**Background**

We make drain and sewer inspection equipment and sell it through dealers to survey contractors and municipal crews. They need a tethered CCTV crawler: a small driven vehicle that carries a camera from a manhole through main sewers that nobody can enter. We expect to build 200 a year. We have our own machining, sheet-metal, welding, assembly and pressure-test shops, with suppliers for castings, mouldings, rubber, gears, heat treatment, coatings, electronics and cable assemblies.

**Goals**

- Survey round pipes from DN300 to DN1500, and light them well enough to grade defects.
- From DN300 to DN600, hold the lens within a tenth of the bore from the pipe's axis.
- Turn the line of sight to 100° from straight ahead, in any direction around the pipe.
- Drive at 25 m/min when not recording, and pull 100 N of tether drag on wet concrete.
- Cross ridges and displaced joints of 25 mm without grounding.
- Carry a clip-on sonde of 0.3 kg at the lens.
- Let a dealer change wheels or the camera unit with hand tools, without opening the vehicle's body.

**Constraints**

- At most 25 kg without tether, so that one person can lift it.
- At most 800 mm long over everything, to stand in the channel of a 1,000 mm manhole.
- Lowered through a 600 mm opening and recovered by rope and hook, with nobody in the manhole. The rope may jerk with 400 N.
- Customers keep their reels. These supply 96 V DC and 400 W through a 7 mm tether, with data and video on the power pair and a separate earth core. The tether may pull with 2,000 N.
- A dead crawler must come back on its tether.
- IP68 at 10 m of water (1 bar), in sewage and grit.
- Parts and labour of at most 5,000 euros, for a dealer price of 12,000 euros without the reel.

**Design reasoning**

## What a round pipe does to the heights

The wheels ride up the curved wall. In DN300 the tyres' shoulders touch 117 mm from the centre plane, so the pipe's axis lies 10 + √(150² − 117²) = 104 mm above the tyres' lowest line, and the roof at 254 mm. In DN600 the axis is at √(300² − 106²) = 281 mm. The folded crawler must therefore stay under 254 mm, and its lens must climb from near 104 to 281 mm.

The other load cases are 2,000 N on the tether, 400 N on the rope, 100 N of drag, 0.3 kg at the lens and 1 bar outside.

## Four layout choices

| Choice | Loses | Taken |
|---|---|---|
| Raising the lens | A single-stage mast on the 117 mm high deck: its 157 mm stroke alone reaches 274 mm. A single arm tips the head as it rises | Parallelogram arms, which fold flat and keep the head level |
| Wheels | Four: a high ridge between them lifts the hull and stops the crawler | Six, all driven; the middle pair hangs 20 mm clear of a flat floor |
| Drive motors | Across the hull: 110 mm long, in a 74 mm tub | Two side by side, lengthwise |
| Hull metal | Stainless 304: about 1 litre of metal weighs 7.9 kg | 6061-T6: 2.7 kg. The 5 kg saved is the whole mass margin |

## Two motors, six wheels

Each side needs 50 N × 0.07 m = 3.5 N m. A 36 mm gearmotor gives 2 N m at 222 rpm. A 2:1 bevel pair and a 20:30 spur stage make that 2 × 2 × 1.5 × 0.84 = 5 N m at 74 rpm. On 140 mm tyres this is 32 m/min.

Nine spur gears in a greased case on each flank join the three axles. A chain would need a tensioner inside the sealed case. At the 10 N m peak the pinion's tooth force is 6.7 / 0.015 = 444 N, or 444 / (8.4 × 1.5 × 0.32) = 110 MPa, which suits case-hardened steel.

The end wheels sit far out. A boss therefore carries the outer bearing into the wheel, 34 mm from the inner one. A 400 N knock at the tread, 31.5 mm beyond it, bends the 17 mm axle with 12.6 N m, or 26 MPa. At the keyed 14 mm wheel seat 6 N m is left, or about 40 MPa on an 11.5 mm core.

There is no brake, so a dead crawler can be hauled back.

## Arms and worm

The links are 237 mm long. Over 60° they raise the lens by 187 mm, from 124 to 311 mm. Reaching the axis of DN1500 would take arms of over 600 mm, and the length limit rules those out.

Head, lamp pod and sonde weigh an estimated 3.9 kg: 3.9 × 9.81 × 0.235 = 9 N m, and the arms add about 1.5. The motor's 2 N m through a 30:1 worm, with only 0.23 counted as useful, gives 14 N m. The worm's lead angle is under 5°, so it holds the lift without a brake.

A tolerance ring in the worm wheel slips at 30 N m. At full lift, with an 89 mm lever, that limits a vertical knock on the head to about 340 N.

## Looking all round

A fork rolls endlessly on a hollow spindle with a slip ring, and the camera tilts 110° each way in it. With its centre 25 mm ahead of the lens's rim, the sonde needs 0.3 × 9.81 × 0.065 = 0.19 N m, plus seal drag. Roll gives 0.75 N m and tilt 0.6. Small slipping rings protect both gear trains. The lamps ride on the carrier, so the light rises with the lens.

## Rope and tether

The bail is hinged 46 mm ahead of the middle axle, which should bring the nose up on the rope; by how much is to be tested. Its arch leans 30° to the pull. Taken as a straight beam, it sees 346 × 138 / 4 = 11.9 N m over 161 mm³ and 200 × 138 / 4 = 6.9 N m over 117 mm³: 133 MPa together, where 304 yields at about 210. Springs lay the unhooked bail aft at 190 mm, below the lamp pod's top.

The tether's socket swivels, upright in the manhole and trailing in the pipe. Four M3 screws hold it: 2,000 / (4 × 5.03) = 99 MPa. Pulled aslant, 48 mm from the clevis's top edge, it also puts 2,000 × 48 × 38 / (2 × (10² + 38²)) = 1,180 N on each of the clevis's two lower M5 screws, or 83 MPa. Even A2 screws of class 50 stand 210 MPa.

## Water and gas

Lids have O-rings, and wheel axles have two lip seals back to back. Hull and head are filled with nitrogen at 0.5 bar, so that at 10 m the seals see only the other 0.5 bar. Pressure sensors report a leak. A nitrogen bottle set too high could burst the hull, so the deck has a relief plug that opens at 1 bar, like the head's; a test must show that it lets gas out faster than the fill valve lets it in.

## Pieces and processes

At 200 a year, castings would need patterns and still have every seat and sealing face machined. Of our own larger pieces, only the tyres get moulds.

| Pieces | Material | Process, and what it asks |
|---|---|---|
| Hull, covers, deck, tail, tower, housings, bezels, carrier, fork | 6061-T6 | Milled (the camera housing turned first), anodised; rounded pocket corners, bearing seats bored together |
| Motor mount, lift plate | 6061-T6 | Milled |
| Axle bosses, rims, bearing spacers | 6061-T6 | Turned |
| Arms, brackets, bail, small plates, camera cradles | 304 | Laser-cut; flat outlines, the cradles with one bend |
| Collar, clutch hubs, trunnions | 304 | Turned; one trunnion also hobbed |
| Bail blocks | 17-4PH | Milled, then aged |
| Wheel axles, lift shaft, roll spindle | 420 | Turned, hardened, ground; the wheel axles stepped so that their bearings pass the seal lands |
| Drive shafts, worm, worm wheel hub | C45 | Turned; the worm also hardened and ground |
| Drive gears | 16MnCr5 | Hobbed, case-hardened, ground |
| Roll gear, head pinions, tilt idler | Brass C360 | Hobbed |
| Tyres | Natural rubber | Moulded on their rims, which have a rib to hold them |
| Bail springs | 301 flat wire | Coiled on edge |
| Boards | FR4 | Assembled by reflow |
| Lamp pad | Silicone | Laser-cut |

Gearmotors, bevel pairs, worm wheel, bearings, seals, converter, modem, zoom block and slip ring are bought.

## Power and cables

A 500 W half brick turns 96 V into 24 V and sheds its heat into the hull's floor. All loads at their peaks take about 15.2 A × 24 V = 365 W.

A 9 mm cable loops from a tower on the deck to the carrier. It has 330 mm free, and bell mouths at both ends. At its tightest it bends to about 32 mm radius, only 3.6 diameters, so it is a wearing part, whose flexing life has to be tested.

## Building and servicing it

1. Gear trains go in from the flanks, then side covers and seals.
2. Converter, modem, motors on their doweled mount, and main board go in from above.
3. The lift drive is built on the deck, which closes the hull.
4. The head is built apart and pinned to the arms.
5. Bail and wheels follow, then gas filling and immersion.

A wheel comes off with one M6 screw. The head comes off with one plug and four pivot screws, and the hull stays shut.

## Against the brief

| Target | Verdict |
|---|---|
| DN300 to DN1500 | Missed in DN300: the cable's loop stands 263 mm high under a 254 mm roof, so it rubs and yields. The rigid parts fit, at 224 mm. The loop must come down by more than 9 mm, with a lower gland on the tower; gland height and cable length have to be worked out over the whole lift, and may cost bend radius |
| Light | To be tested in DN1500, with 12 W in the pod |
| Lens near the axis | Met looking ahead: 20 mm high in DN300, where 30 is allowed; on the axis at DN600. Looking straight up in DN300 it is 20 + 30 = 50 mm off: a miss if the limit holds there too, which the buyer must say; the roll axis must then come down by 20 mm |
| Line of sight | Met: 110°, all round |
| 25 m/min | Met: 32, and 28 in DN300, where the tyres run on their shoulders at 60 mm radius |
| 100 N pull | Motors give 143 N; the tyres need a friction of 0.51, to be tested |
| 25 mm ridges | Clearance met: hull 28 mm up. Grip to climb a sharp step to be tested |
| 0.3 kg sonde | Lift and tilt torque met; the clip's hold on the lens's rim to be tested |
| Service | Met: one screw for a wheel, one plug and four screws for the head, hull shut |
| 25 kg | Estimated 20 kg, to be weighed |
| 800 mm | Met: about 720 with bail aft and camera tilted |
| 600 mm opening | At risk: over 600 mm long even with the bail up, so it passes only nose up; the angle at which it hangs has to be worked out from the centre of mass, and the bail's hinge moved forward if it is too flat. That angle, and catching the bail with a hook from above, are to be tested |
| 400 N on the rope | Arch met by calculation; welds, pivots and blocks to be proof-loaded |
| 2,000 N on the tether | Screws met by calculation; pivots and their bushes to be proof-loaded |
| 96 V, 400 W | Not shown: about 390 W with converter losses leaves 10 W for the tether's own. The buyer must give its resistance, and the drive motors' current limit be set to suit; tight, to be tested |
| Dead recovery | Met on a smooth pipe: in DN300 the wheels press the wall with 196 / 0.63 = 311 N, so even sliding it needs less than that at any friction below 1, and the tether takes 2,000 N. The pull over a 25 mm joint has to be worked out and tested |
| IP68 at 10 m | To be tested |
| 5,000 euros | Not costed; parts and hours must be added up before release. Aluminium milled from stock, flat laser-cut arms, two drive motors for six wheels and catalogue drives serve it |

A bail dropped instead of lowered brings its blocks close to yield, by estimate. The crawler hangs from these blocks, so this is a miss: the blow on their ears, and the section that keeps them well below yield, have to be worked out and then tested.

One more weak spot stays open. The lift clutch may slip if the head is driven against the roof; current limits for the lift and drive motors that prevent it have to be worked out. Above about DN650 the lens stays below the axis, but the brief sets that limit only up to DN600.

The model that follows still has the high cable loop and the weak bail blocks. I won't release it until both are put right.

design.py (build123d, millimetres) builds the pieces and their assembly, and ends with product, the parts list, where each made piece names the folder of its shop programs. Its other words: bodies: what moves as one, the first standing still; joins: how the copies of a body hold; joints: a tree, each at 0 in the pose drawn; stops: copies that meet at the end of a range; loops: pins that close a linkage; couples: gears, screws, belts and cables; rolls: how it runs on the floor; springs: their two ends; cables: drawn only; order: each copy with the way it comes from, and how far; show: about six seconds of the product at work; along: threaded on before the wire is fixed; yearly: how many are made in a year; spec: the ratings, loads, sizes and flows of such a product; drives: what moves each axis; tools: tool points with their payload. Part 1 of 6:

FILE: design.py
"""Six-wheel sewer inspection crawler with a parallelogram lift and a roll-and-tilt zoom camera.
X is forward, Y left, Z up; x = 0 at the middle axle. Lengths named _Y are measured from the centre plane."""
import math

from build123d import *


UP, DOWN, FORE, AFT, LEFT, RIGHT = (0, 0, 1), (0, 0, -1), (1, 0, 0), (-1, 0, 0), (0, 1, 0), (0, -1, 0)
SIDES = (1, -1)  # left, right

# ---------------------------------------------------------------- standard parts
PITCH = {2: 0.4, 2.5: 0.45, 3: 0.5, 4: 0.7, 5: 0.8, 6: 1, 8: 1, 12: 1.5, 20: 1.5}  # M8, M12 and M20 are fine threads
GLUE_GAP = 0.2  # on the diameter of a bonded window
CLEARANCE = {2: 2.4, 2.5: 2.9, 3: 3.4, 4: 4.5, 5: 5.5, 6: 6.6}  # ISO 273 medium
CAP_HEAD = {2: (3.8, 1.5), 2.5: (4.5, 2), 3: (5.5, 2.5), 4: (7, 3), 5: (8.5, 4), 6: (10, 5)}  # ISO 4762: head, key
BUTTON_HEAD = {3: (5.7, 1.65, 2), 4: (7.6, 2.2, 2.5), 5: (9.5, 2.75, 3)}  # ISO 7380: head, height, key
SUNK_HEAD = 2.24  # ISO 10642: head over thread diameter
SPOTFACE = {2: 4.2, 2.5: 5, 3: 6, 5: 9.5}  # counterbores for cap heads
B608, B698, B6801, B6802, B6804, B6901, B6903 = (8, 22, 7), (8, 19, 6), (12, 21, 5), (15, 24, 5), (20, 32, 7), (12, 24, 6), (17, 30, 7)  # bore, outside, width
NEEDLE, NEEDLE_SEAT = (8, 12, 8), 11.985  # HK0808, in an N6 bore and on an h6 pin
AXLE_SEAL, LIFT_SEAL, ROLL_SEAL = (17, 28, 5), (15, 24, 7), (22, 32, 7)  # every shaft is sealed both ways: water out, 0.5 bar of gas in
X_RING, X_RING_GLAND, SHIM = (12, 2.5), (16.3, 3), (13, 19, 0.5)  # bore and cord; diameter and width; DIN 988
KEYWAY = {4: (2.5, 1.8), 5: (3, 2.3)}  # DIN 6885: depth in the shaft, in the hub
CIRCLIP = {12: (11.5, 1, 3.3, 1.8), 15: (14.3, 1, 3.6, 2.2), 20: (19, 1.2, 4, 2.6), 28: (26.6, 1.5, 4.7, 3.2)}  # DIN 471: groove, thickness, lug, width
E_CLIP = (7, 14, 0.9)  # DIN 6799: groove, outside, thickness
GROOVE = {2: (2.6, 1.55), 1.5: (2, 1.15), 1: (1.3, 0.8)}  # O-ring cord: groove width, depth
PIVOT_D, PIVOT_THREAD, PIVOT_WASHER = 8, 6, (8.4, 16, 1.6)  # the washer is nylon
LONG_PIVOT, SHORT_PIVOT = (12, 11, (13, 5.5, 3.3)), (10, 8, (16, 3, 2))  # shoulder screws: shoulder, thread; head's diameter, height and socket
BUSH_D, BUSH_L, BUSH_FLANGE_D, BUSH_FLANGE = 10, 5.5, 15, 1
WHEEL_WASHER, LAMP_WASHER = (6.4, 18, 1.6), (5.3, 15, 1)  # ISO 7093
BIG_GLAND, SMALL_GLAND = (20, 24, 25, 9), (12, 15, 19, 5)  # thread, spanner, height, cable
GUARD_R, GLAND_GUARD, PLUG_GUARD = 32, 8, 10  # the lift cable leaves gland and plug by bell mouths, of this radius and these lengths
GLAND_THREAD_L, PORT = 6, 8  # PORT: M8 x 1 for fill valves and plugs
LEAD_IN = 0.4
SLIP = 0.03  # comes off a shaft that slides into its hub
TIGHT = 0.01  # k5 or K6: goes onto a shaft under a bearing's inner ring, or comes off the bore of the smallest
SNUG, PRESS = 0.02, 0.03  # N7 for an outer ring, R7 for a pin or a drawn cup: these come off the bore
EASY = 0.01  # H7 or g6: each bearing is tight on one ring only, and slides on the other
DOWEL_PLAY = 0.02  # on the hole of the piece that is lifted off a dowel
END_PLAY, RUBBER_GRIP = 0.15, 0.2  # of a shaft between its bearings; on the diameter of a rubber bush
BOARD_T = 1.6

# ---------------------------------------------------------------- wheels
END_TYRE_R, END_LUGS, END_LUG_DEPTH = 70, 26, 4
END_TYRE_Y, END_BAND, END_TYRE_W = 92, 14, 33  # inner face, straight tread, whole width
END_RIM_R, END_RIM_Y, HUB_R = 43, 126, 25
END_RIB = (5, 5, 12)  # keys the rubber: height, start, width
END_BORE_L, END_POCKET_D, HUB_RECESS_D, HUB_SCREW_AT = 22, 20, 39, 6  # each hub reaches over its boss, and the gap is packed with grease
RIM_HOLES, RIM_HOLE_D, RIM_HOLE_CIRCLE, RIM_HOLE_DEPTH = 6, 9, 42, 18
MID_TYRE_R, MID_LUGS, MID_LUG_DEPTH = 50, 22, 3
MID_TYRE_Y, MID_BAND, MID_TYRE_W = 63, 10, 20
MID_RIM_R, MID_RIM_Y, MID_HUB_R, MID_BORE_L = 39, 84, 12, 13
MID_HOLE_D, MID_HOLE_CIRCLE, MID_HOLE_DEPTH = 7, 46, 6
GROOVE_SHARE = 0.45  # of the lug pitch
HUB_Y, WHEEL_SEAT_D, WHEEL_SCREW, WHEEL_THREAD_L = 73, 14, 6, 12
AXLE_Z, AXLE_PITCH = END_TYRE_R, 135
AXLES = (-AXLE_PITCH, 0, AXLE_PITCH)

# ---------------------------------------------------------------- hull, from the middle axle's centre
HULL_Y, HULL_HALF_H, HULL_REAR, NOSE = 53, 42, -186, 169
NOSE_RUN, NOSE_RISE, REAR_CORNER = 7, 18, 4
RECESS_X, RECESS_Y, CORNER_R = 120, 36, 8.5  # the carrier nests between the two horns
TUB_REAR, TUB_FRONT, TUB_Y, TUB_FLOOR = -172, 110, 37, -32
WELL_D, WELL_DEPTH = 34, 6  # under the lift motor
DECK_SEAL_OFFSET, HULL_RELIEFS = 5.5, (20, 18)  # behind the axle and drive bearings
GEAR_FLOOR_Y, GEAR_CASE_R, SIDE_SEAL_R = 43, 25.5, 28.5
COVER_T, COVER_CHAMFER = 8, 2
BOSS_H, BOSS_R, BOSS_LAND, BOSS_TAPER, MID_BOSS_R = 11, 31.5, 2.5, 37, 18
BOSS_NOSE_R, BOSS_NOSE, BOSS_SPIGOT, BOSS_CIRCLE, BOSS_SCREWS, BOSS_SEAL_R = 19, 18, (36, 7), 45, 4, 27.75  # the nose takes the outer bearing into the wheel
SEAL_ROOM, SEAL_LEAD_IN, SEAL_SHOULDER_D = 2 * AXLE_SEAL[2] + 0.5, 0.6, 26  # both seals go in from outside
COVER_SCREWS = [(51 * k, z) for k in range(-3, 4) for z in (-34, 34)]
DECK_T, DECK_FRONT, DECK_Z = 5, 156, AXLE_Z + HULL_HALF_H
DECK_TOP = DECK_Z + DECK_T
DECK_SCREW_Y = 48
DECK_SCREWS = [(x, s * y) for x, y in ((-179, 45), (-112, DECK_SCREW_Y), (-64, DECK_SCREW_Y), (-10, DECK_SCREW_Y), (112, DECK_SCREW_Y), (146, 45)) for s in SIDES]
PAD_X, PAD_L, PAD_W, PAD_H, VALVE_X, RELIEF_X = 72, 56, 28, 3, 88, 56

# ---------------------------------------------------------------- wheel drive, nine spur gears a side
MODULE, AXLE_TEETH, IDLER_TEETH, BACKLASH = 1.5, 30, 20, 0.12
GEAR_STEP, GEAR_L, COLLAR_L = 0.6, 9, 1
IDLER_HUB_D, IDLER_PLAY, IDLER_PIN_L, IDLER_PIN_DEPTH, KNOCK_OUT_D = 18, 0.1, 20, 5, 4.2
LOCATING_PLAY, RELIEVED_PLAY = 0.04, 0.08  # the first and last idler pins locate the cover; it only steadies the three between
FIRST_IDLER = MODULE * (AXLE_TEETH + IDLER_TEETH) / 2
DRIVE_X = AXLE_PITCH / 2  # the middle gear of the front three is the driving pinion
IDLERS = (FIRST_IDLER - AXLE_PITCH, -DRIVE_X, -FIRST_IDLER, FIRST_IDLER, AXLE_PITCH - FIRST_IDLER)
INNER_BEARING_Y = GEAR_FLOOR_Y - B6802[2]
SEAL_Y = HULL_Y + COVER_T + BOSS_H - SEAL_ROOM + AXLE_SEAL[2]  # where the two seals of a middle axle meet
DRIVE_SHAFT_Y, BEVEL_Y = 24, 26.5
BEVEL_TEETH, BEVEL_PINION_TEETH, BEVEL_FACE = 30, 15, 8
BEVEL_HUB_D, BEVEL_PLAY = 11.5, 0.04  # the pinion's hub bears on the inner ring of its own bearing
AXLE_KEY, PINION_KEY, END_KEY, MID_KEY = (5, 10), (4, 10), (4, 20), (4, 10)  # width, length; the wheel keys are narrow, for the wall over the end screw
MOTOR_Y, MOTOR_X = 18.5, 29
DRIVE_MOTOR = dict(d=36, length=110, gearbox=39, boss=22, circle=28, holes=4, thread=3, deep=7, shaft=8, flat=3, plain=13, reach=24)
MOUNT_T, MOUNT_WALL, MOUNT_H, MOUNT_FOOT, MOUNT_Y = 6, 14, 52, 50, 36.5
MOUNT_BOSS_D, MOUNT_BOSS_H = 6.5, 3  # the main board stands on two of them, and touches the mount only where it has no copper
MOUNT_PILOT_L, MOUNT_LIP, MOUNT_LIP_D, MOUNT_SINK = 3, 1, 16.5, 3.5
MOTOR_BOSS_H, PINION_BEARING_AT, BEARING_SPACER_D = 2.5, MOUNT_WALL - MOUNT_LIP - B698[2], 18.9
MOUNT_SCREWS, MOUNT_DOWELS = [(29, 0), (43, 12), (43, -12)], [(33, 17), (33, -17)]  # from the motors' face
MOUNT_DOWEL, MOUNT_DOWEL_DEPTH = (6, 16), 5

# ---------------------------------------------------------------- electrics in the hull
CONVERTER, CONVERTER_X, CONVERTER_ROW_Y = (61, 57.9, 12.7), -46, 24.15  # the standard half brick, pins up; its input row is on the left
CONVERTER_SCREWS, CONVERTER_INSERT = [(k * 25.4, s * CONVERTER_ROW_Y) for k in SIDES for s in SIDES], (5, 0.5, 6)  # an insert: diameter, height over the lid, thread
CONVERTER_PINS = {n: (x, s * CONVERTER_ROW_Y, d) for s, row in ((1, ((1, -17.78, 1), (2, -7.62, 1), (4, 17.78, 1))),
                                                                (-1, ((5, 17.78, 2), (6, 7.62, 1), (7, 0, 1), (8, -7.62, 1), (9, -17.78, 2)))) for n, x, d in row}
CONVERTER_PIN_L, PIN_PLAY = 3.7, 0.3
CONVERTER_BOARD, CONVERTER_BOARD_X, CONVERTER_POST = (72, 73), -51, (3, 5.5, 8, 6)  # under the drive motors, which clear its pins by 3
CONVERTER_POSTS = [(CONVERTER_X + x, math.copysign(32.5, y)) for x, y in CONVERTER_SCREWS]
CONVERTER_LEAD_X, FEED_LEADS, SUPPLY_LEADS = -82, (27.5, 4.8, 1.6), (0, 7.2, 3)  # soldered in behind the motors: y, pitch and hole of the 96 V and the 24 V pair
GAP_PAD, GAP_PAD_FITTED = (60, 57, 2), 1.6  # the brick's base plate presses it onto the floor of a well
CONVERTER_WELL, CONVERTER_WELL_DEPTH = (74, 58.6), CONVERTER[2] + GAP_PAD_FITTED - CONVERTER_POST[2]
MODEM, MODEM_X, MODEM_SCREWS = (36, 42, 16), -152.5, [(-13, -16), (13, 16)]
INLET_BOARD, INLET_POST, INLET_SCREWS = (36, 64), (3, 5.5, 20, 6), [(k * 13, s * 27.5) for k in SIDES for s in SIDES]  # over the modem; a post: thread, spanner, height, stud
LINE_SOCKET, FEED_SOCKET, DATA_SOCKET = (0, -27), (0, 26.5), (12.5, -20.5)  # on the inlet board
LUG_T, EARTH, EARTH_TAG_T = 3, (-108, -31), 0.8
MAIN_BOARD, MAIN_BOARD_X, MAIN_BOARD_Z = (140, 70), -27, AXLE_Z + TUB_FLOOR + MOUNT_H + MOUNT_BOSS_H
STANDOFF, STANDOFFS = (3, 5.5, MOUNT_H + MOUNT_BOSS_H, 6), [(-91, s * 11) for s in SIDES]
INLET_POSTS = [(MODEM_X + x, y) for x, y in INLET_SCREWS]
MODEM_FEET = [(MODEM_X + x, y) for x, y in MODEM_SCREWS]
FLOOR_THREADS, FLOOR_THREAD_L = [*CONVERTER_POSTS, *MODEM_FEET, *STANDOFFS, *INLET_POSTS, EARTH], 7
BOARD_POSTS = [(MOTOR_X + MOUNT_WALL / 2, s * 28) for s in SIDES]
SOCKET_PEG = (4.6, 3)  # Molex Micro-Fit 43045: behind its mouth, hole
DESICCANT = (8, 40, 30)
MOTOR_SOCKET, POWER_SOCKET, MODEM_SOCKET, LIFT_SOCKET, POT_SOCKET = (-97, 27), (-59, 7), (-84, 0), (-44, -22), (-46, 22)  # their mouths on the main board

# ---------------------------------------------------------------- lift
UPPER_PIVOT, LOWER_PIVOT, LINK = (-85, 146), (-45, 127), (235, 33)  # x, z; LINK runs from hull to carrier
LIFT_RANGE, LIFT_STOP = 60, 63
ARM_Y, ARM_T, ARM_END_R, LOWER_ARM_W = 43, 9.8, 8, 13  # ground from 10 mm plate, which sets the pivots' end play
UPPER_ARM_TOP = [(-14, -12), (-14, 19), (12, 19), (70, 44), (165, 58)]  # from the rear pivot
UPPER_ARM_UNDER = [(163, 43), (74, 29), (29, 10), (29, -12)]
ARM_STOP = (81, 38)  # a screw head that lands on the bracket when the lift is down
STOP_PIN, STOP_PIN_DEPTH, STOP_PIN_AT = (8, 26), 12, 12  # in each side of the housing; the arm's heel meets it so far up, at LIFT_STOP
BRACKET_T, BRACKET_REAR, BRACKET_FRONT, BRACKET_LAND, BRACKET_SCREWS = 12, -9, 48, 15, (12, 38)
BRACKET_Y, BRACKET_SEAL_R, BRACKET_THREAD_L = ARM_Y - BUSH_FLANGE - BRACKET_T / 2, 3.75, 8.5
BRACKET_FEET = [(LOWER_PIVOT[0] + x, s * BRACKET_Y) for s in SIDES for x in BRACKET_SCREWS]
BOX_REAR, BOX_FRONT, BOX_Y, BOX_H, BOX_CORNER, BOX_CHAMFER = -57, 30, 38, 59, 10, 5  # from the cross-shaft
BOX_ROOM, BOX_ROOM_Y, BOX_ROOM_H, BOX_VAULT, BOX_VAULT_H = (-45, 25.5), 22, 47, -18, 54.5
BOX_SCREWS = [(x, s * 29.5) for x in (-41, 19) for s in SIDES]
BOX_DOWEL, BOX_DOWEL_DEPTH, BOX_DOWELS = (4, 10), 5.5, [(-11, s * 29.5) for s in SIDES]  # they bring the worm's two bearings into line
BOX_SEAL_INSET = 2.5
SHAFT_H = UPPER_PIVOT[1] - DECK_TOP
LIFT_BEARING_Y, LIFT_SHAFT_Y, LIFT_KEY, ARM_SEAT_D, ARM_KEY, ARM_KEY_Y = 23.5, 56, (5, 20), 13, (5, 14), 47.5
WORM_D, WORM_WHEEL_TEETH, WORM_WHEEL_W, WORM_WHEEL_R, WORM_HUB_D, WORM_HUB_L = 18, 30, 12, 24.6, 32, 11
LIFT_RING = (26, 28, 10)  # tolerance ring: groove, bore, width
WORM_FLANGE_T = 1.5  # on the hub's left, where the worm pushes the wheel as the lift rises
WORM_ANGLE = math.degrees(math.asin(MODULE / WORM_D))  # under 5 degrees: it holds the lift by itself
WORM_LEAD = math.pi * MODULE / math.cos(math.radians(WORM_ANGLE))
WORM_X = UPPER_PIVOT[0] - WORM_D / 2 - WORM_WHEEL_TEETH * WORM_LEAD / (2 * math.pi)
WORM_MESH, WORM_L, WORM_NECK_D, WORM_BORE_L, WORM_SCREW_AT = UPPER_PIVOT[1] - DECK_Z - END_PLAY, 22, 14, 16, 9.5
LIFT_MOTOR = dict(d=28, length=70, gearbox=32, boss=16, circle=23, holes=4, thread=2.5, deep=6, shaft=6, flat=2.5, plain=3, reach=20)
LIFT_PLATE, LIFT_PLATE_R, LIFT_PLATE_SCREW_Y = (32, 50, 7), 8, 19.5
POT_D, POT_W, POT_Y, POT_WIRE, GROMMET_D = 32, 8, 17.5, (-70, 15), 9
POT_HUB_D, POT_HUB_L, POT_SCREW_AT, POT_THREAD_L = 23, 5, 6.7, 8.5
TOWER_X, TOWER_W, TOWER_H, TOWER_CORNER, TOWER_CHAMFER, TOWER_GLAND_H = -26, 36, 72, 7, 1.5, 58
TOWER_BORE, TOWER_SCREW_Y, TOWER_SEAL_R = 15, 11.5, 15.25  # the lift cable's inner plug passes end-on
TOWER_BLANK, TOWER_GROOVE = (-2, 12), (6, 0.8)  # a blind thread for accessories; across its top: x, depth

# ---------------------------------------------------------------- bail
BAIL_PIVOT, BAIL_ANGLE, BAIL_STOP = (46, 125), 30, 10
BAIL_Y, BAIL_T, BAIL_W, BAIL_L, BAIL_TIP_W, BAIL_TAPER = 69, 5, 18, 335, 12, 90
ARCH_R, ARCH_W, ARCH_T, ARCH_RISE, ARCH_ROOT, ARCH_LEAN = 77, 11, 8, 44, 4, 30
BLOCK_Y, BLOCK_FOOT_Y, BLOCK_L, BLOCK_FOOT_T, BLOCK_SCREW_X, BLOCK_WEB_R, BLOCK_BLEND = 53.5, 43.5, 46, 8, 16, 7, 6.5
BLOCK_BOTTOM, BLOCK_BOTTOM_L, BLOCK_JAW_T, BLOCK_WAY, BLOCK_WAY_RISE = -12.5, 28, 12, (22, 6), 2.5  # its jaws hang beside the deck and clear the middle tyre; grit falls out between them
BLOCK_ROOT_R = 3  # where each jaw leaves the foot, and each ear its jaw: they spring under a bail that is let fall
ARBOR_D, COIL_ROOM_D, BAIL_SEAT = 18, 30.5, 3.6  # each pivot's shoulder is let in so deep
SPRING_WIRE_W, SPRING_WIRE_T = 2, 1.2  # flat wire, wound on edge
SPRING_D, SPRING_PITCH, SPRING_TURNS, SPRING_BEND_R = 22, 1.22, 10, 4  # whole turns, to which the legs' angle adds
SPRING_HOOK, SPRING_HOOK_L, SPRING_PRELOAD = (30, -10.3), 4.2, 25  # under the leg's edge, from the pivot; degrees that are left at the aft stop
BLOCK_SCREWS = [(BAIL_PIVOT[0] + k * BLOCK_SCREW_X, s * DECK_SCREW_Y) for s in SIDES for k in SIDES]

# ---------------------------------------------------------------- tail, from the swivel's pivot
TAIL_PIVOT = (-222, 78)
CLEVIS_Y, CLEVIS_GAP_Y, CLEVIS_BASE, CLEVIS_TOP, CLEVIS_EAR, CLEVIS_END, CLEVIS_BOTTOM = 22, 17, 22, 32, 12, -16, -20
CLEVIS_CHAMFER, CLEVIS_SINK, CLEVIS_SCREWS = 8, 5.5, [(s * 9, z) for s in SIDES for z in (-6, 22)]
SWIVEL_R, SWIVEL_H, SWIVEL_GLAND_H, SWIVEL_PLAY = 15, 42, 27, 0.3
SWIVEL_Y = CLEVIS_GAP_Y - BUSH_FLANGE - 0.2
SWIVEL_SEAT, SWIVEL_FLOOR, BOND_X = 4, 19, 5.5  # each pivot's shoulder is let in so deep; the earth screw stands on the floor of the wiring room
REAR_PORT_Y, REAR_PORT_Z = 32, 92  # pigtail gland on the right, rear camera on the left
REAR_THREAD_L, REAR_PORT_L = 9, 24
SWIVEL_ROOM_D, TETHER_SEAL_R = 18.5, 12.25
TETHER_FLANGE, TETHER_PILOT, TETHER_SCREWS = (30, 3), (20, 4), [(k * 11.5, s * 11.5) for k in SIDES for s in SIDES]  # the socket goes on without turning, and its screws take the nut's torque
TETHER_THREAD_D, TETHER_NUT_AT, SOCKET_H, PLUG_H = 26, 7, 17, 52

# ---------------------------------------------------------------- carrier, from the roll axis at its front face
CARRIER_X, HEAD_Z = 198, 124
CARRIER_L, CARRIER_BOTTOM, CARRIER_TOP, CARRIER_ROUND = 56, -34, 48, 10
CARRIER_Y, CARRIER_LOW_Y, CARRIER_WAIST = ARM_Y - BUSH_FLANGE, 34, 14
CARRIER_PIVOTS = [(x + LINK[0] - CARRIER_X, z + LINK[1] - HEAD_Z) for x, z in (UPPER_PIVOT, LOWER_PIVOT)]
CARRIER_GROOVE = (32, 1.5)  # across the front, under the lower arms' boss: z, depth
CARRIER_BLANK, BLANK_SEAT = (CARRIER_PIVOTS[0][0], 0, CARRIER_PIVOTS[0][1] + ARM_END_R), (6.5, 1)  # a blind thread for accessories, in the upper arms' boss
CAVITY_Y, CAVITY_Z, CAVITY_R, LEDGE_X, CAVITY_FLOOR = 25, (-25, 36.5), 6.5, -22.5, -11
CAP_T, CAP_TOP, CAP_ROOM, CAP_MOTOR_ROOM = 11, 44, 5, (18, 8)  # the roll motor's tail has a deeper, round room
CAP_SCREWS = [(s * 30.5, z) for s in SIDES for z in (-20, 30)]
CAP_SOCKET = (14, 6)  # y, z; the socket looks aft, toward the tower when the lift is up
HEAD_SOCKET, SOCKET_FLANGE, HEAD_PLUG_D, HEAD_PLUG_H = (18, 12), 4, 22, 30  # coupling thread and height
FLANGE_D, FLANGE_T, FLANGE_CIRCLE, FLANGE_SCREWS, FLANGE_SINK, NECK_D, NECK_L = 60, 6, 50, 6, 3, 38, 46
SPIGOT_D, SPIGOT_L, SPIGOT_SEAL_AT = 42, 7, -3.5
ROLL_BEARINGS, ROLL_SEAL_AT = (-4, 30), 38.5
SPINDLE_REAR, SPINDLE_FLANGE, SPINDLE_SPIGOT, SPINDLE_CIRCLE = -20.5, 9, (16, 3), 25
SPINDLE_BORE, SPINDLE_WELL_D, SPINDLE_WELL_END, GAS_WAY_D, GAS_WAY_AT = 9, 14, -1, 3, 16
FINE_MODULE, HEAD_PINION_TEETH, ROLL_TEETH, TILT_TEETH, TILT_IDLER_TEETH, FINE_BACKLASH = 0.8, 18, 50, 42, 54, 0.08
FINE_W, ROLL_GEAR_X, ROLL_HUB_D, ROLL_SCREW_X = 5, -17, 27, -9.5
CLUTCH_HUB_D, CLUTCH_HUB_L, CLUTCH_GAP = 10, 5, 2.5  # CLUTCH_GAP: from the motor's face
CLUTCH_RING = (7, 8, 4)  # tolerance ring: groove, bore, width
HEAD_MOTOR = dict(d=16, length=38, gearbox=18, boss=6, circle=12, holes=2, thread=2, deep=3.5, shaft=3, flat=1, plain=3, reach=12)
ROLL_MOTOR_Z = FINE_MODULE * (HEAD_PINION_TEETH + ROLL_TEETH) / 2
PLATE_T = 2
CARRIER_POSTS, ROLL_PLATE_SCREWS = [[(s * 19, z) for s in SIDES] for z in (-19, 29)]
ROLL_DOWEL, ROLL_DOWEL_DEPTH, ROLL_DOWELS = (4, 8), 5, [(s * 20, 20) for s in SIDES]  # they set the roll gears' centre distance
ROLL_SLOT_PLAY = 0.6  # the second dowel stands in a slot, with so much room each way along their line
CARRIER_BOARD, CARRIER_BOARD_Z, CARRIER_POST = (46, 20), -13.5, (4, 7, 15, 8)  # on posts that stand for the roll plate's lower screws
CARRIER_SOCKETS, CARRIER_ROWS = (-11.5, 0, 9, 16), (-4.5, 5.5)  # y of slip ring, roll motor, home sensor and lamps; the lift cable's row and theirs
SLIP_RING_D, SLIP_RING_FLANGE, SLIP_RING_SCREW_Y, SLIP_ROTOR_D, SLEEVE_L = 12.5, 24, 9, 5, 6
HOME_R, HOME_MAGNET, HOME_SENSOR_D = 16, (3, 2), 4

# ---------------------------------------------------------------- lamp pod, from the middle of the housing's front
LAMP_W, LAMP_H, LAMP_L, LAMP_CHAMFER = 110, 48, 34, 1
LAMP_Z = HEAD_Z + CARRIER_TOP + LAMP_H / 2
LAMP_Y, LAMP_WINDOW_D, LAMP_GLASS, LAMP_ROOM_R, LAMP_ROOM_L = 23.5, 34, (37, 3), 19.5, 13.5
BEZEL_T, BEZEL_CHAMFER, BEZEL_SCREW_Y = 8, 2.5, 50
LAMP_SCREW_X, LAMP_WIRE_X, LAMP_WIRE_Y, LAMP_WIRE_D, LAMP_SEAL_R, LAMP_DOWEL = -20, -27, 14, 6, 4.75, (4, 10)
LAMP_FINS, FIN_W, FIN_DEPTH, FIN_L = (14, 28), 3, 3, 19
LAMP_BOARD_SCREWS, LAMP_LED_R, OPTIC_D = [(7, -13), (-7, 13), (LAMP_Y, 0), (-LAMP_Y, 0)], 9, 35
THERMAL_PAD_T, LAMP_PLUG_D = 0.5, 9
SEAL_OFFSET = 2.2  # from a small cavity's edge to the middle of its O-ring

# ---------------------------------------------------------------- fork, from the tilt axis
TILT_X, TILT_ANGLE, TILT_RANGE = 338, 52, 110
FORK_REAR, FORK_BASE, FORK_FRONT, FORK_HALF_H, FORK_Y, FORK_GAP_Y, FORK_ROUND = -84, -49, 26, 37, 42, 26, 18
CHEEK_COVER_T, CHEEK_CHAMFER, CHEEK_SEAM = 5, 3, 0.6
CHEEK_SCREWS = [(x, k * z) for x, z in ((-76, 32.5), (-44, 32.5), (-12, 32.5), (17.5, 28.5)) for k in SIDES] + [(23.4, 0)]
CHEEK_FLOOR_Y, CHEEK_ROOM, CHEEK_ROOM_Z, CHEEK_ROOM_R = 36, (-76, 18.4), 27, (9, 20)
BACK_Y, BACK_Z, BACK_T, BACK_R, BACK_PLAY, BACK_SEAL_R = 33, 32, 5, 6, 0.1, 16.5
BACK_SCREWS = [(s * 27, k * 27.5) for s in SIDES for k in SIDES]
BASE_ROOM_Y, BASE_ROOM_Z, BASE_ROOM_R, BASE_FLOOR = 24, 23, 6.5, -56
FORK_VALVE, FORK_PLUG, FORK_BLANK = (-65, 14), (-69, -12), (-76.5, -31)  # FORK_BLANK: a blind thread for accessories
TILT_MOTOR, TILT_MOTOR_Y, TILT_PLATE_SCREW = (-65, -10), 29, 12.5
TILT_PIN = (4, 12)
TILT_SENSOR, TILT_SENSOR_AT, SENSOR_WAY_X, SENSOR_WAY_D, SENSOR_CHANNEL = (4, 3, 1.6), (-50, 12.5), -66, 6, (7, 2)  # under the idler, past the clutch
TILT_STOP, TILT_STOP_R, STOP_SLOT_W, STOP_SLOT_DEPTH = (3, 8), 11, 4, 3  # a pin in the gear, a slot in the cover
HEAD_BOARD, HEAD_BOARD_Z, HEAD_BOARD_SCREW_Y, SPACER_H = (46, 22), 10.5, 18.5, 3
TRUNNION_END_Y, TRUNNION_STEP_Y, TRUNNION_TIP_D, TRUNNION_FLATS, TRUNNION_BORE, TRUNNION_SEAL_Y = 16.3, 21.5, 9.5, 8, 4, 23.2
TRUNNION_SEAT_D, TRUNNION_LEAD_IN = 11, 18  # flats and grooves pass clear through the X-ring, which a cone of this angle then opens (ISO 3601-2)
TRUNNION_MOUTH, TRUNNION_SLOT = 0.8, (9.8, TRUNNION_FLATS, 2.2)  # slot: length, width, corner
WIRE_NOTCH = (2.5, 1.2)  # across the wire trunnion's tip: the lead turns in it, and runs forward beside the zoom block

# ---------------------------------------------------------------- camera, from the tilt axis along the line of sight
CAMERA_R, CAMERA_Y, CAMERA_FACE, CAMERA_REAR, CAMERA_DOME_R = 37, 25, 38, -33, 40
FACE_T, FACE_CHAMFER, LIP_CHAMFER, FACE_SEAL_OFFSET = 6, 0.8, 0.5, 1.7
CAMERA_FRONT = CAMERA_FACE - FACE_T
CAMERA_FINS, CAMERA_FIN = [26 - 4 * k for k in range(6)], 1.5
WINDOW_D, WINDOW_GLASS, LIP_D, LIP_H = 33, (37, 3), 43, 1.5
RING_LEDS = [(k * 19, s * 17) for k in SIDES for s in SIDES] + [(k * 30, 0) for k in SIDES]
LED_PORT_D, LED_GLASS, LED_GLASS_DEPTH = 6, (7, 1.5), 2.5
FACE_SCREWS = [(k * 30.5, s * 14) for k in SIDES for s in SIDES]
CAMERA_ROOM, CAMERA_FLOOR, RING_ROOM, RING_TAB, RING_FLOOR = (45, 37), -27, (50, 43), (67, 15), 24
RING_BOARD_T, RING_HOLE_D, RING_SCREW_X, RING_CORNER, RING_SOCKET = 1, 28, 23, 4.5, (19.5, 9)
ZOOM, ZOOM_Z, ZOOM_LENS, ZOOM_SCREWS, ZOOM_SOCKET = (34, 30), (-26, 22), (26, 8), (-12, 10), (-11, 8, 4)
CRADLE_T, CRADLE_W, CRADLE_END, CRADLE_FOOT, CRADLE_CORNER, CRADLE_SCREWS = 1, 13, -18, -31.5, 2, [(-27, s * 3.2) for s in SIDES]


# ================================================================ features
def corners(points):
    """A closed outline; a third number on a point chamfers that corner."""
    out = []
    for before, here, after in zip([points[-1], *points], points, [*points[1:], points[0]]):
        if len(here) == 2:
            out.append(here)
            continue
        for other in (before, after):
            share = here[2] / math.dist(here[:2], other[:2])
            out.append((here[0] + (other[0] - here[0]) * share, here[1] + (other[1] - here[1]) * share))
    return out


def outline(points):
    return Face(Wire.make_polygon(corners(points)))


def half_section(points):
    """The sketch of a turned piece, from (radius, z) points."""
    return Plane.XZ * outline(points)


def box(x0, x1, y0, y1):
    return outline([(x0, y0), (x1, y0), (x1, y1), (x0, y1)])


def rounded_box(x0, x1, y0, y1, radius):
    face = box(x0, x1, y0, y1)
    return face.fillet_2d(radius, face.vertices())


def centred(length, width, radius):
    return rounded_box(-length / 2, length / 2, -width / 2, width / 2, radius)


def stadium(half_length, radius):
    a, b = half_length, half_length + radius
    return Face(Wire([Edge.make_line((-a, -radius), (a, -radius)), Edge.make_three_point_arc((a, -radius), (b, 0), (a, radius)),
                      Edge.make_line((a, radius), (-a, radius)), Edge.make_three_point_arc((-a, radius), (-b, 0), (-a, -radius))]))


def disc(radius):
    return Face(Wire.make_circle(radius))


def grown(face, by):
    return Face(face.outer_wire().offset_2d(by))


def side_plane(y):
    """Sketches in x and z, at that y."""
    return Plane.XZ.offset(-y)


def end_plane(x):
    """Sketches in y and z, at that x."""
    return Plane.YZ.offset(x)


def top_plane(z):
    return Plane.XY.offset(z)


def pocket(sketch, depth, into):
    extrude(sketch, depth, dir=into, mode=Mode.SUBTRACT)


def seal_groove(plane, path, cord, into):
    """An O-ring groove along the edge of the face path."""
    width, depth = GROOVE[cord]
    pocket(plane * Face(path.outer_wire().offset_2d(width / 2), [path.outer_wire().offset_2d(-width / 2)]), depth, into)


def v_groove(plane, depth, half_length):
    """A right-angled groove in the face that lies on the plane, along its y."""
    extrude(plane * half_section([(-depth, 0), (depth, 0), (0, -depth)]), half_length, both=True, mode=Mode.SUBTRACT)


def sink(section, mouths, out):
    """Round holes of a (radius, depth) section at each mouth; out points out of the face."""
    tool = Solid.revolve(half_section([(0, 0), *[(r, -depth) for r, depth in section]]), 360, Axis.Z)
    with Locations(*[Plane(mouth, z_dir=out) for mouth in mouths]):
        add(tool, mode=Mode.SUBTRACT)


def drilled(d, depth):
    """Ends in the 140 degree point of a carbide drill."""
    return [(d / 2, 0), (d / 2, depth), (0, depth + d / 2 * math.tan(math.radians(20)))]


def through(d, depth):
    return [(d / 2, 0), (d / 2, depth), (0, depth)]


def tapped(d, thread, depth=None):
    """A blind thread, over a core hole that is two pitches deeper unless its depth is given."""
    return [(d / 2, 0), (d / 2, thread), ((d - PITCH[d]) / 2, thread), *drilled(d - PITCH[d], depth or thread + 2 * PITCH[d])[1:]]


def seat(*steps, lead=LEAD_IN):
    """A stepped bore of (diameter, depth) with a lead-in."""
    points, top = [(steps[0][0] / 2 + lead, 0)] if lead else [], lead
    for d, depth in steps:
        points, top = [*points, (d / 2, top), (d / 2, depth)], depth
    return [*points, (0, top)]


def counterbored(d, head, depth):
    return seat((SPOTFACE[d], head), (CLEARANCE[d], depth), lead=0)


def spotfaced(spot, section):
    """The section under a flat seat of (diameter, depth)."""
    return [(spot[0] / 2, 0), (spot[0] / 2, spot[1]), (section[0][0], spot[1]), *section[1:]]


def countersunk(d, depth):
    head, hole = SUNK_HEAD * d / 2, CLEARANCE[d] / 2
    return [(head, 0), (hole, head - hole), (hole, depth), (0, depth)]


def on_circle(d, count, start=0):
    return [(d / 2 * math.cos(a), d / 2 * math.sin(a)) for a in (math.radians(start + 360 * k / count) for k in range(count))]


def shaft_keyway(shaft, key, z):
    """Closed, on the +x side of a shaft along z."""
    width, length = key
    pocket(Plane((shaft / 2 - KEYWAY[width][0], 0, z), x_dir=UP, z_dir=FORE) * stadium((length - width) / 2, width / 2), 2 * width, FORE)


def hub_keyway(bore, width, z0, z1):
    """Right through, on the +x side of a bore along z."""
    top = bore / 2 + KEYWAY[width][1]
    pocket(top_plane(z0) * outline([(0, -width / 2), (top, -width / 2), (top, width / 2), (0, width / 2)]), z1 - z0, UP)


def housed(bearing):
    return bearing[1] - SNUG, bearing[2]


def floating(bearing):
    """The seat of an outer ring that slides in."""
    return bearing[1] + EASY, bearing[2] + END_PLAY


def seat_r(bearing):
    return (bearing[0] + TIGHT) / 2


def sliding_r(bearing):
    """The seat of an inner ring that slides on."""
    return (bearing[0] - EASY) / 2


def circlip_groove(bearing, r, z0, z1):
    floor = CIRCLIP[bearing[0]][0] / 2
    return [(r, z0), (floor, z0), (floor, z1), (r, z1)]


def inner_ring_r(bearing):
    """A shoulder under this radius touches the inner ring only."""
    return bearing[0] / 2 + 0.16 * (bearing[1] - bearing[0])


def tooth_angle(r, pitch_r, teeth, backlash):
    """Half the angle that a 20 degree involute tooth fills at radius r."""
    pressure = math.radians(20)
    local = math.acos(min(pitch_r * math.cos(pressure) / r, 1))
    return math.pi / (2 * teeth) - backlash / (2 * pitch_r) + math.tan(pressure) - pressure - math.tan(local) + local


def tip_r(module, teeth):
    return module * (teeth + 2) / 2


def tooth_gaps(module, teeth, backlash, helix=0):
    """The sketch of all gaps of a gear that has a tooth on +x."""
    pitch_r = module * teeth / 2 / math.cos(math.radians(helix))
    root, tip = pitch_r - 1.25 * module, pitch_r + 1.1 * module
    foot = max(root, pitch_r * math.cos(math.radians(20)))

    def at(r, flank):
        angle = tooth_angle(r, pitch_r, teeth, backlash)
        angle = math.pi / teeth + flank * (math.pi / teeth - angle)
        return (r * math.cos(angle), r * math.sin(angle))

    edges = [Edge.make_three_point_arc(at(r, -1), at(r, 0), at(r, 1)) for r in (root, tip)]
    for flank in SIDES:
        edges.append(Edge.make_three_point_arc(at(foot, flank), at(pitch_r, flank), at(tip, flank)))
        if foot > root:
            edges.append(Edge.make_line(at(root, flank), at(foot, flank)))
    gap = Face(Wire(edges))
    return [Rot(0, 0, 360 * k / teeth) * gap for k in range(teeth)]


def cut_teeth(module, teeth, backlash, z0, z1):
    pocket([top_plane(z0) * gap for gap in tooth_gaps(module, teeth, backlash)], z1 - z0, UP)


def hex_socket(key, top, depth):
    pocket(top_plane(top) * outline(on_circle(key / math.cos(math.radians(30)), 6)), depth, DOWN)


def hexagon(spanner, z0, z1):
    extrude(top_plane(z0) * outline(on_circle(spanner / math.cos(math.radians(30)), 6, 30)), z1 - z0, dir=UP)


# ================================================================ hull
def nose_outline(rear_sloped):
    front = [(NOSE - NOSE_RUN, -HULL_HALF_H), (NOSE, NOSE_RISE - HULL_HALF_H), (NOSE, HULL_HALF_H - NOSE_RISE), (NOSE - NOSE_RUN, HULL_HALF_H)]
    rear = [(-x, -z) for x, z in front] if rear_sloped else [(HULL_REAR, HULL_HALF_H), (HULL_REAR, -HULL_HALF_H)]
    return outline(front + rear)


def tub_outline():
    return rounded_box(TUB_REAR, TUB_FRONT, -TUB_Y, TUB_Y, CORNER_R)


def converter_well():
    return top_plane(TUB_FLOOR - CONVERTER_WELL_DEPTH) * Pos(CONVERTER_X, 0) * centred(*CONVERTER_WELL, CORNER_R)


def recess_outline():
    return rounded_box(RECESS_X, NOSE + 2 * CORNER_R, -RECESS_Y, RECESS_Y, CORNER_R)


def hull_plan(front, corner=0):
    ends = [(front, -HULL_Y, corner), (front, HULL_Y, corner)] if corner else [(front, -HULL_Y), (front, HULL_Y)]
    return outline([(HULL_REAR, -HULL_Y, REAR_CORNER), *ends, (HULL_REAR, HULL_Y, REAR_CORNER)])


def pad_outline():
    return rounded_box(PAD_X - PAD_L / 2, PAD_X + PAD_L / 2, -PAD_W / 2, PAD_W / 2, 4)


def make_hull():
    with BuildPart() as hull:
        extrude(side_plane(-HULL_Y) * nose_outline(False), 2 * HULL_Y, dir=LEFT)
        chamfer(hull.edges().filter_by(Axis.Z).group_by(Axis.X)[0], REAR_CORNER)
        pocket(top_plane(HULL_HALF_H) * recess_outline(), 2 * HULL_HALF_H, DOWN)
        pocket(top_plane(TUB_FLOOR) * tub_outline(), HULL_HALF_H - TUB_FLOOR, UP)
        sink(through(WELL_D, WELL_DEPTH), [(WORM_X, 0, TUB_FLOOR)], UP)
        pocket(converter_well(), CONVERTER_WELL_DEPTH, UP)
        seal_groove(top_plane(HULL_HALF_H), grown(tub_outline(), DECK_SEAL_OFFSET), 2, DOWN)
        sink(tapped(4, 12), [(x, y, HULL_HALF_H) for x, y in DECK_SCREWS + BLOCK_SCREWS], UP)
        sink(tapped(4, 7.1), [(MOTOR_X + x, y, TUB_FLOOR) for x, y in MOUNT_SCREWS], UP)
        sink(drilled(MOUNT_DOWEL[0] + DOWEL_PLAY, MOUNT_DOWEL_DEPTH + 1), [(MOTOR_X + x, y, TUB_FLOOR) for x, y in MOUNT_DOWELS], UP)
        sink(tapped(3, FLOOR_THREAD_L), [(x, y, TUB_FLOOR) for x, y in FLOOR_THREADS], UP)
        for side in SIDES:
            out, wall = (0, side, 0), GEAR_FLOOR_Y - TUB_Y
            pocket(side_plane(side * GEAR_FLOOR_Y) * stadium(AXLE_PITCH, GEAR_CASE_R), HULL_Y - GEAR_FLOOR_Y, out)
            axle_seat, drive_seat = (floating(B6802)[0], B6802[2]), (floating(B6801)[0], B6801[2])
            sink(seat(axle_seat, (HULL_RELIEFS[0], wall)), [(x, side * GEAR_FLOOR_Y, 0) for x in AXLES[:2]], out)
            sink(seat(axle_seat, (HULL_RELIEFS[0], B6802[2] + 0.5)), [(AXLE_PITCH, side * GEAR_FLOOR_Y, 0)], out)  # blind in the horn
            sink(seat(drive_seat, (HULL_RELIEFS[1], wall)), [(DRIVE_X, side * GEAR_FLOOR_Y, 0)], out)
            sink(seat((NEEDLE[0] - PRESS, IDLER_PIN_DEPTH), (KNOCK_OUT_D, wall)), [(x, side * GEAR_FLOOR_Y, 0) for x in IDLERS], out)
            sink(tapped(4, 9.5), [(x, side * HULL_Y, z) for x, z in COVER_SCREWS], out)
        sink(tapped(5, REAR_THREAD_L), [(HULL_REAR, y, TAIL_PIVOT[1] - AXLE_Z + z) for y, z in CLEVIS_SCREWS], AFT)
        sink(tapped(SMALL_GLAND[0], REAR_THREAD_L, REAR_PORT_L), [(HULL_REAR, s * REAR_PORT_Y, REAR_PORT_Z - AXLE_Z) for s in SIDES], AFT)
    return hull.part


def make_side_cover():
    """Closes one gear train, which is packed with grease; z = 0 is its inner face. The same piece, turned over, serves both sides."""
    top, ends = COVER_T + BOSS_H, (-AXLE_PITCH, AXLE_PITCH)
    with BuildPart() as cover:
        extrude(nose_outline(True), COVER_T, dir=UP)
        chamfer(cover.edges().group_by(Axis.Z)[-1], COVER_CHAMFER)
        extrude(top_plane(COVER_T) * disc(MID_BOSS_R), BOSS_H, dir=UP)
        sink(seat(floating(B6903), (SEAL_SHOULDER_D, top)), [(0, 0, 0)], DOWN)
        sink(seat((AXLE_SEAL[1], SEAL_ROOM), lead=SEAL_LEAD_IN), [(0, 0, top)], UP)
        sink(seat((BOSS_SPIGOT[0], COVER_T), lead=0), [(x, 0, 0) for x in ends], DOWN)
        sink(countersunk(3, COVER_T), [(x + u, v, 0) for x in ends for u, v in boss_screws()], DOWN)
        for x in ends:
            seal_groove(top_plane(COVER_T), Pos(x, 0) * disc(BOSS_SEAL_R), 1.5, DOWN)
        sink(seat(floating(B6801), (HULL_RELIEFS[1], B6801[2] + 0.7)), [(DRIVE_X, 0, 0)], DOWN)
        for play, pins in ((LOCATING_PLAY, (IDLERS[0], IDLERS[-1])), (RELIEVED_PLAY, IDLERS[1:-1])):
            sink(seat((NEEDLE[0] + play, 5.5)), [(x, 0, 0) for x in pins], DOWN)
        seal_groove(Plane.XY, stadium(AXLE_PITCH, SIDE_SEAL_R), 2, UP)
        sink(countersunk(4, COVER_T), [(x, y, COVER_T) for x, y in COVER_SCREWS], UP)
    return cover.part


def boss_screws():
    return on_circle(BOSS_CIRCLE, BOSS_SCREWS, 45)

def axle_boss_section():
    spigot, end, cone = (BOSS_SPIGOT[0] - SLIP) / 2, BOSS_H + BOSS_NOSE, BOSS_R - (BOSS_H - BOSS_LAND) * math.tan(math.radians(BOSS_TAPER))
    bore, way, seals, lip, bearing = floating(B6903)[0] / 2, B6903[1] / 2 + 0.2, AXLE_SEAL[1] / 2, SEAL_SHOULDER_D / 2, BOSS_NOSE - COVER_T
    shoulder = bearing + floating(B6903)[1]
    return [(way, -BOSS_SPIGOT[1], LEAD_IN), (spigot, -BOSS_SPIGOT[1], 0.6), (spigot, 0), (BOSS_R, 0), (BOSS_R, BOSS_LAND), (cone, BOSS_H), (BOSS_NOSE_R, BOSS_H), (BOSS_NOSE_R, end, 0.5),
            (seals, end, SEAL_LEAD_IN), (seals, end - SEAL_ROOM), (lip, end - SEAL_ROOM), (lip, shoulder), (bore, shoulder), (bore, bearing), (way, bearing - 1)]


def make_axle_boss():
    """Carries an end axle's outer bearing and its seals; z = 0 is the cover's outer face, and its screws come from inside."""
    with BuildPart() as boss:
        revolve(half_section(axle_boss_section()))
        sink(tapped(3, 7), [(x, y, 0) for x, y in boss_screws()], DOWN)
    return boss.part


def make_deck():
    with BuildPart() as deck:
        extrude(hull_plan(DECK_FRONT, REAR_CORNER), DECK_T, dir=UP)
        pocket(recess_outline(), DECK_T, UP)
        extrude(top_plane(DECK_T) * pad_outline(), PAD_H, dir=UP)
        sink(through(PORT, DECK_T + PAD_H), [(x, 0, DECK_T + PAD_H) for x in (VALVE_X, RELIEF_X)], UP)
        m4 = DECK_SCREWS + BLOCK_SCREWS + [(UPPER_PIVOT[0] + x, y) for x, y in BOX_SCREWS]
        sink(through(CLEARANCE[4], DECK_T), [(x, y, DECK_T) for x, y in m4 + [(TOWER_X, s * TOWER_SCREW_Y) for s in SIDES]], UP)
        sink(through(4, DECK_T), [(WORM_X, s * LIFT_PLATE_SCREW_Y, DECK_T) for s in SIDES], UP)
        sink(countersunk(4, DECK_T), [(x, y, 0) for x, y in BRACKET_FEET], DOWN)
        sink(through(2 * BRACKET_SEAL_R + 1.5, GROOVE[1.5][1]), [(x, y, DECK_T) for x, y in BRACKET_FEET], UP)
        sink(seat((floating(B6901)[0], DECK_T)), [(WORM_X, 0, 0)], DOWN)
        sink(through(CLEARANCE[3], DECK_T), [(UPPER_PIVOT[0], POT_Y, DECK_T)], UP)
        sink(through(BOX_DOWEL[0] + DOWEL_PLAY, DECK_T), [(UPPER_PIVOT[0] + x, y, DECK_T) for x, y in BOX_DOWELS], UP)
        sink(through(GROMMET_D, DECK_T), [(*POT_WIRE, DECK_T)], UP)
        sink(seat((TOWER_BORE, DECK_T)), [(TOWER_X, 0, 0)], DOWN)
    return deck.part


def motor_holes(motor):
    return on_circle(motor["circle"], motor["holes"], 45 if motor["holes"] == 4 else 0)


def mount_bosses():
    return [top_plane(MOUNT_H) * Pos(x - MOTOR_X, y) * disc(MOUNT_BOSS_D / 2) for x, y in BOARD_POSTS]


def make_motor_mount():
    """From the tub's floor at the motors' face. Each motor's pilot is in line with a bearing that takes its pinion's tooth load"""
    side = [(0, 0), (MOUNT_FOOT, 0), (MOUNT_FOOT, MOUNT_T), (MOUNT_WALL, MOUNT_T), (MOUNT_WALL, MOUNT_H), (0, MOUNT_H)]
    with BuildPart() as mount:
        extrude(side_plane(-MOUNT_Y) * outline(side), 2 * MOUNT_Y, dir=LEFT)
        extrude(mount_bosses(), MOUNT_BOSS_H, dir=UP)
        bore = seat((DRIVE_MOTOR["boss"], MOUNT_PILOT_L), (B698[1] - TIGHT, MOUNT_WALL - MOUNT_LIP), (MOUNT_LIP_D, MOUNT_WALL))
        sink(bore, [(0, s * MOTOR_Y, -TUB_FLOOR) for s in SIDES], AFT)
        sink(counterbored(3, MOUNT_SINK, MOUNT_WALL), [(MOUNT_WALL, s * MOTOR_Y + y, z - TUB_FLOOR) for s in SIDES for y, z in motor_holes(DRIVE_MOTOR)], FORE)
        sink(through(CLEARANCE[4], MOUNT_T), [(x, y, MOUNT_T) for x, y in MOUNT_SCREWS], UP)
        sink(through(MOUNT_DOWEL[0] - PRESS, MOUNT_T), [(x, y, MOUNT_T) for x, y in MOUNT_DOWELS], UP)
        sink(tapped(3, 6), [(x - MOTOR_X, y, MOUNT_H + MOUNT_BOSS_H) for x, y in BOARD_POSTS], UP)
    return mount.part


def bearing_spacer_section():
    bore, outside, length = MOUNT_LIP_D / 2, BEARING_SPACER_D / 2, PINION_BEARING_AT - MOTOR_BOSS_H - END_PLAY
    return [(bore, 0), (outside, 0, 0.3), (outside, length, 0.3), (bore, length)]


def make_bearing_spacer():
    """Lies between a drive motor's boss and the outer ring of its pinion's bearing, and keeps that at the mount's lip"""
    with BuildPart() as ring:
        revolve(half_section(bearing_spacer_section()))
    return ring.part


def make_inlet_board():
    """Its chokes keep the converter off the data that ride on the tether's pair"""
    with BuildPart() as board:
        extrude(centred(*INLET_BOARD, 3), BOARD_T, dir=UP)
        sink(through(3.2, BOARD_T), [(x, y, BOARD_T) for x, y in INLET_SCREWS], UP)
    return board.part


def make_converter_board():
    """The half brick hangs under it, screwed and soldered"""
    middle = CONVERTER_X - CONVERTER_BOARD_X
    with BuildPart() as board:
        extrude(centred(*CONVERTER_BOARD, 3), BOARD_T, dir=UP)
        sink(through(3.2, BOARD_T), [(middle + x, y, BOARD_T) for x, y in CONVERTER_SCREWS] + [(x - CONVERTER_BOARD_X, y, BOARD_T) for x, y in CONVERTER_POSTS], UP)
        for x, y, d in CONVERTER_PINS.values():
            sink(through(d + PIN_PLAY, BOARD_T), [(middle + x, y, BOARD_T)], UP)
        for y, pitch, d in (FEED_LEADS, SUPPLY_LEADS):
            sink(through(d, BOARD_T), [(CONVERTER_LEAD_X - CONVERTER_BOARD_X, y + k * pitch / 2, BOARD_T) for k in SIDES], UP)
    return board.part


def make_main_board():
    with BuildPart() as board:
        extrude(centred(*MAIN_BOARD, 3), BOARD_T, dir=UP)
        sink(through(3.2, BOARD_T), [(x - MAIN_BOARD_X, y, BOARD_T) for x, y in STANDOFFS + BOARD_POSTS], UP)
        sink(through(SOCKET_PEG[1], BOARD_T), [(MOTOR_SOCKET[0] + SOCKET_PEG[0] - MAIN_BOARD_X, s * MOTOR_SOCKET[1], BOARD_T) for s in SIDES], UP)
    return board.part


# ================================================================ wheel drive (along z, which is the distance from the centre plane less the piece's start)
AXLE_LAND_R = (AXLE_SEAL[0] - SLIP) / 2  # hardened and plunge-ground; the bearing passes over it without touching


def axle_section(nose, bore_l):
    y0, collar, bearing, hub = INNER_BEARING_Y, HULL_Y - COLLAR_L, HULL_Y + nose, HUB_Y + nose
    inner, outer, wheel, land, end = seat_r(B6802), seat_r(B6903), (WHEEL_SEAT_D - SLIP) / 2, bearing + B6903[2], hub + bore_l - 0.3
    points = [(0, y0), (inner, y0, 0.5), (inner, collar), (10.25, collar), (10.25, bearing), (outer, bearing), (outer, land), (AXLE_LAND_R, land + 0.5), (AXLE_LAND_R, hub, 0.6),
              (wheel, hub), (wheel, end, 0.5), (0, end)]
    return [(r, y - y0, *rest) for r, y, *rest in points]


def wheel_key_y(nose, key):
    return HUB_Y + nose + 0.5 + key[1] / 2


def axle(nose, bore_l, key):
    section = axle_section(nose, bore_l)
    with BuildPart() as shaft:
        revolve(half_section(section))
        shaft_keyway(B6802[0], AXLE_KEY, GEAR_FLOOR_Y + AXLE_KEY[1] / 2 - INNER_BEARING_Y)
        shaft_keyway(WHEEL_SEAT_D, key, wheel_key_y(nose, key) - INNER_BEARING_Y)
        sink(tapped(WHEEL_SCREW, WHEEL_THREAD_L), [(0, 0, section[-1][1])], UP)
    return shaft.part


def make_end_axle():
    return axle(BOSS_NOSE, END_BORE_L, END_KEY)


def make_middle_axle():
    return axle(0, MID_BORE_L, MID_KEY)


BEVEL_KEY_Y = TUB_Y - 0.2 - PINION_KEY[1] / 2


def drive_shaft_section():
    r, bevel, collar, end = seat_r(B6801), (B6801[0] - SLIP) / 2, HULL_Y - COLLAR_L, HULL_Y + B6801[2]
    points = [(0, DRIVE_SHAFT_Y), (bevel, DRIVE_SHAFT_Y, 0.5), *circlip_groove(B6801, bevel, BEVEL_Y - 1.1, BEVEL_Y), (bevel, INNER_BEARING_Y - 0.5), (r, INNER_BEARING_Y),
              (r, collar), (7.25, collar), (7.25, HULL_Y), (r, HULL_Y), (r, end, 0.5), (0, end)]
    return [(r, y - DRIVE_SHAFT_Y, *rest) for r, y, *rest in points]


def make_drive_shaft():
    with BuildPart() as shaft:
        revolve(half_section(drive_shaft_section()))
        for y in (BEVEL_KEY_Y, GEAR_FLOOR_Y + PINION_KEY[1] / 2):
            shaft_keyway(B6801[0], PINION_KEY, y - DRIVE_SHAFT_Y)
    return shaft.part


def keyed_gear_section(teeth, bearing):
    """A low step bears on the inner ring of the bearing beside it."""
    bore, step, tip = bearing[0] / 2, inner_ring_r(bearing), tip_r(MODULE, teeth)
    return [(bore, 0, 0.3), (step, 0), (step, GEAR_STEP), (tip, GEAR_STEP, 0.3), (tip, GEAR_L, 0.3), (bore, GEAR_L, 0.4)]


def keyed_gear(teeth, bearing, key):
    with BuildPart() as gear:
        revolve(half_section(keyed_gear_section(teeth, bearing)))
        hub_keyway(bearing[0], key[0], 0, GEAR_L)
        cut_teeth(MODULE, teeth, BACKLASH, GEAR_STEP, GEAR_L)
    return gear.part


def make_axle_gear():
    return keyed_gear(AXLE_TEETH, B6802, AXLE_KEY)


def make_drive_pinion():
    return keyed_gear(IDLER_TEETH, B6801, PINION_KEY)


def idler_section():
    bore, hub, tip, end = NEEDLE_SEAT / 2, IDLER_HUB_D / 2, tip_r(MODULE, IDLER_TEETH), HULL_Y - GEAR_FLOOR_Y - IDLER_PLAY
    return [(bore, IDLER_PLAY, 0.4), (hub, IDLER_PLAY), (hub, GEAR_STEP), (tip, GEAR_STEP, 0.3), (tip, GEAR_L, 0.3), (hub, GEAR_L), (hub, end), (bore, end, 0.4)]


def make_idler_gear():
    with BuildPart() as gear:
        revolve(half_section(idler_section()))
        cut_teeth(MODULE, IDLER_TEETH, BACKLASH, GEAR_STEP, GEAR_L)
    return gear.part


# ================================================================ wheels (z = 0 at HUB_Y)
def end_rim_section():
    bore, inner, face = WHEEL_SEAT_D / 2, END_TYRE_Y - HUB_Y, END_RIM_Y - HUB_Y
    high, start, wide = END_RIB
    rib = [(END_RIM_R, inner + start), (END_RIM_R + high, inner + start, 1), (END_RIM_R + high, inner + start + wide, 1), (END_RIM_R, inner + start + wide)]
    recess, end = HUB_RECESS_D / 2, BOSS_NOSE + END_BORE_L
    return [(recess, 0, 0.5), (HUB_R, 0, 1), (HUB_R, inner), (END_RIM_R, inner), *rib, (END_RIM_R, face, 0.5), (END_POCKET_D / 2, face, 1), (END_POCKET_D / 2, end), (bore, end),
            (bore, BOSS_NOSE, 0.3), (recess, BOSS_NOSE)]


def make_end_rim():
    with BuildPart() as rim:
        revolve(half_section(end_rim_section()))
        hub_keyway(WHEEL_SEAT_D, END_KEY[0], BOSS_NOSE, BOSS_NOSE + END_BORE_L)
        sink([(SUNK_HEAD * 3 / 2, 0), (3 / 2, (SUNK_HEAD - 1) * 3 / 2), *through(3, HUB_R - BOSS_NOSE_R)[1:]], [(HUB_R, 0, HUB_SCREW_AT)], FORE)  # for the grease
        sink(drilled(RIM_HOLE_D, RIM_HOLE_DEPTH), [(x, y, END_RIM_Y - HUB_Y) for x, y in on_circle(RIM_HOLE_CIRCLE, RIM_HOLES)], UP)
    return rim.part
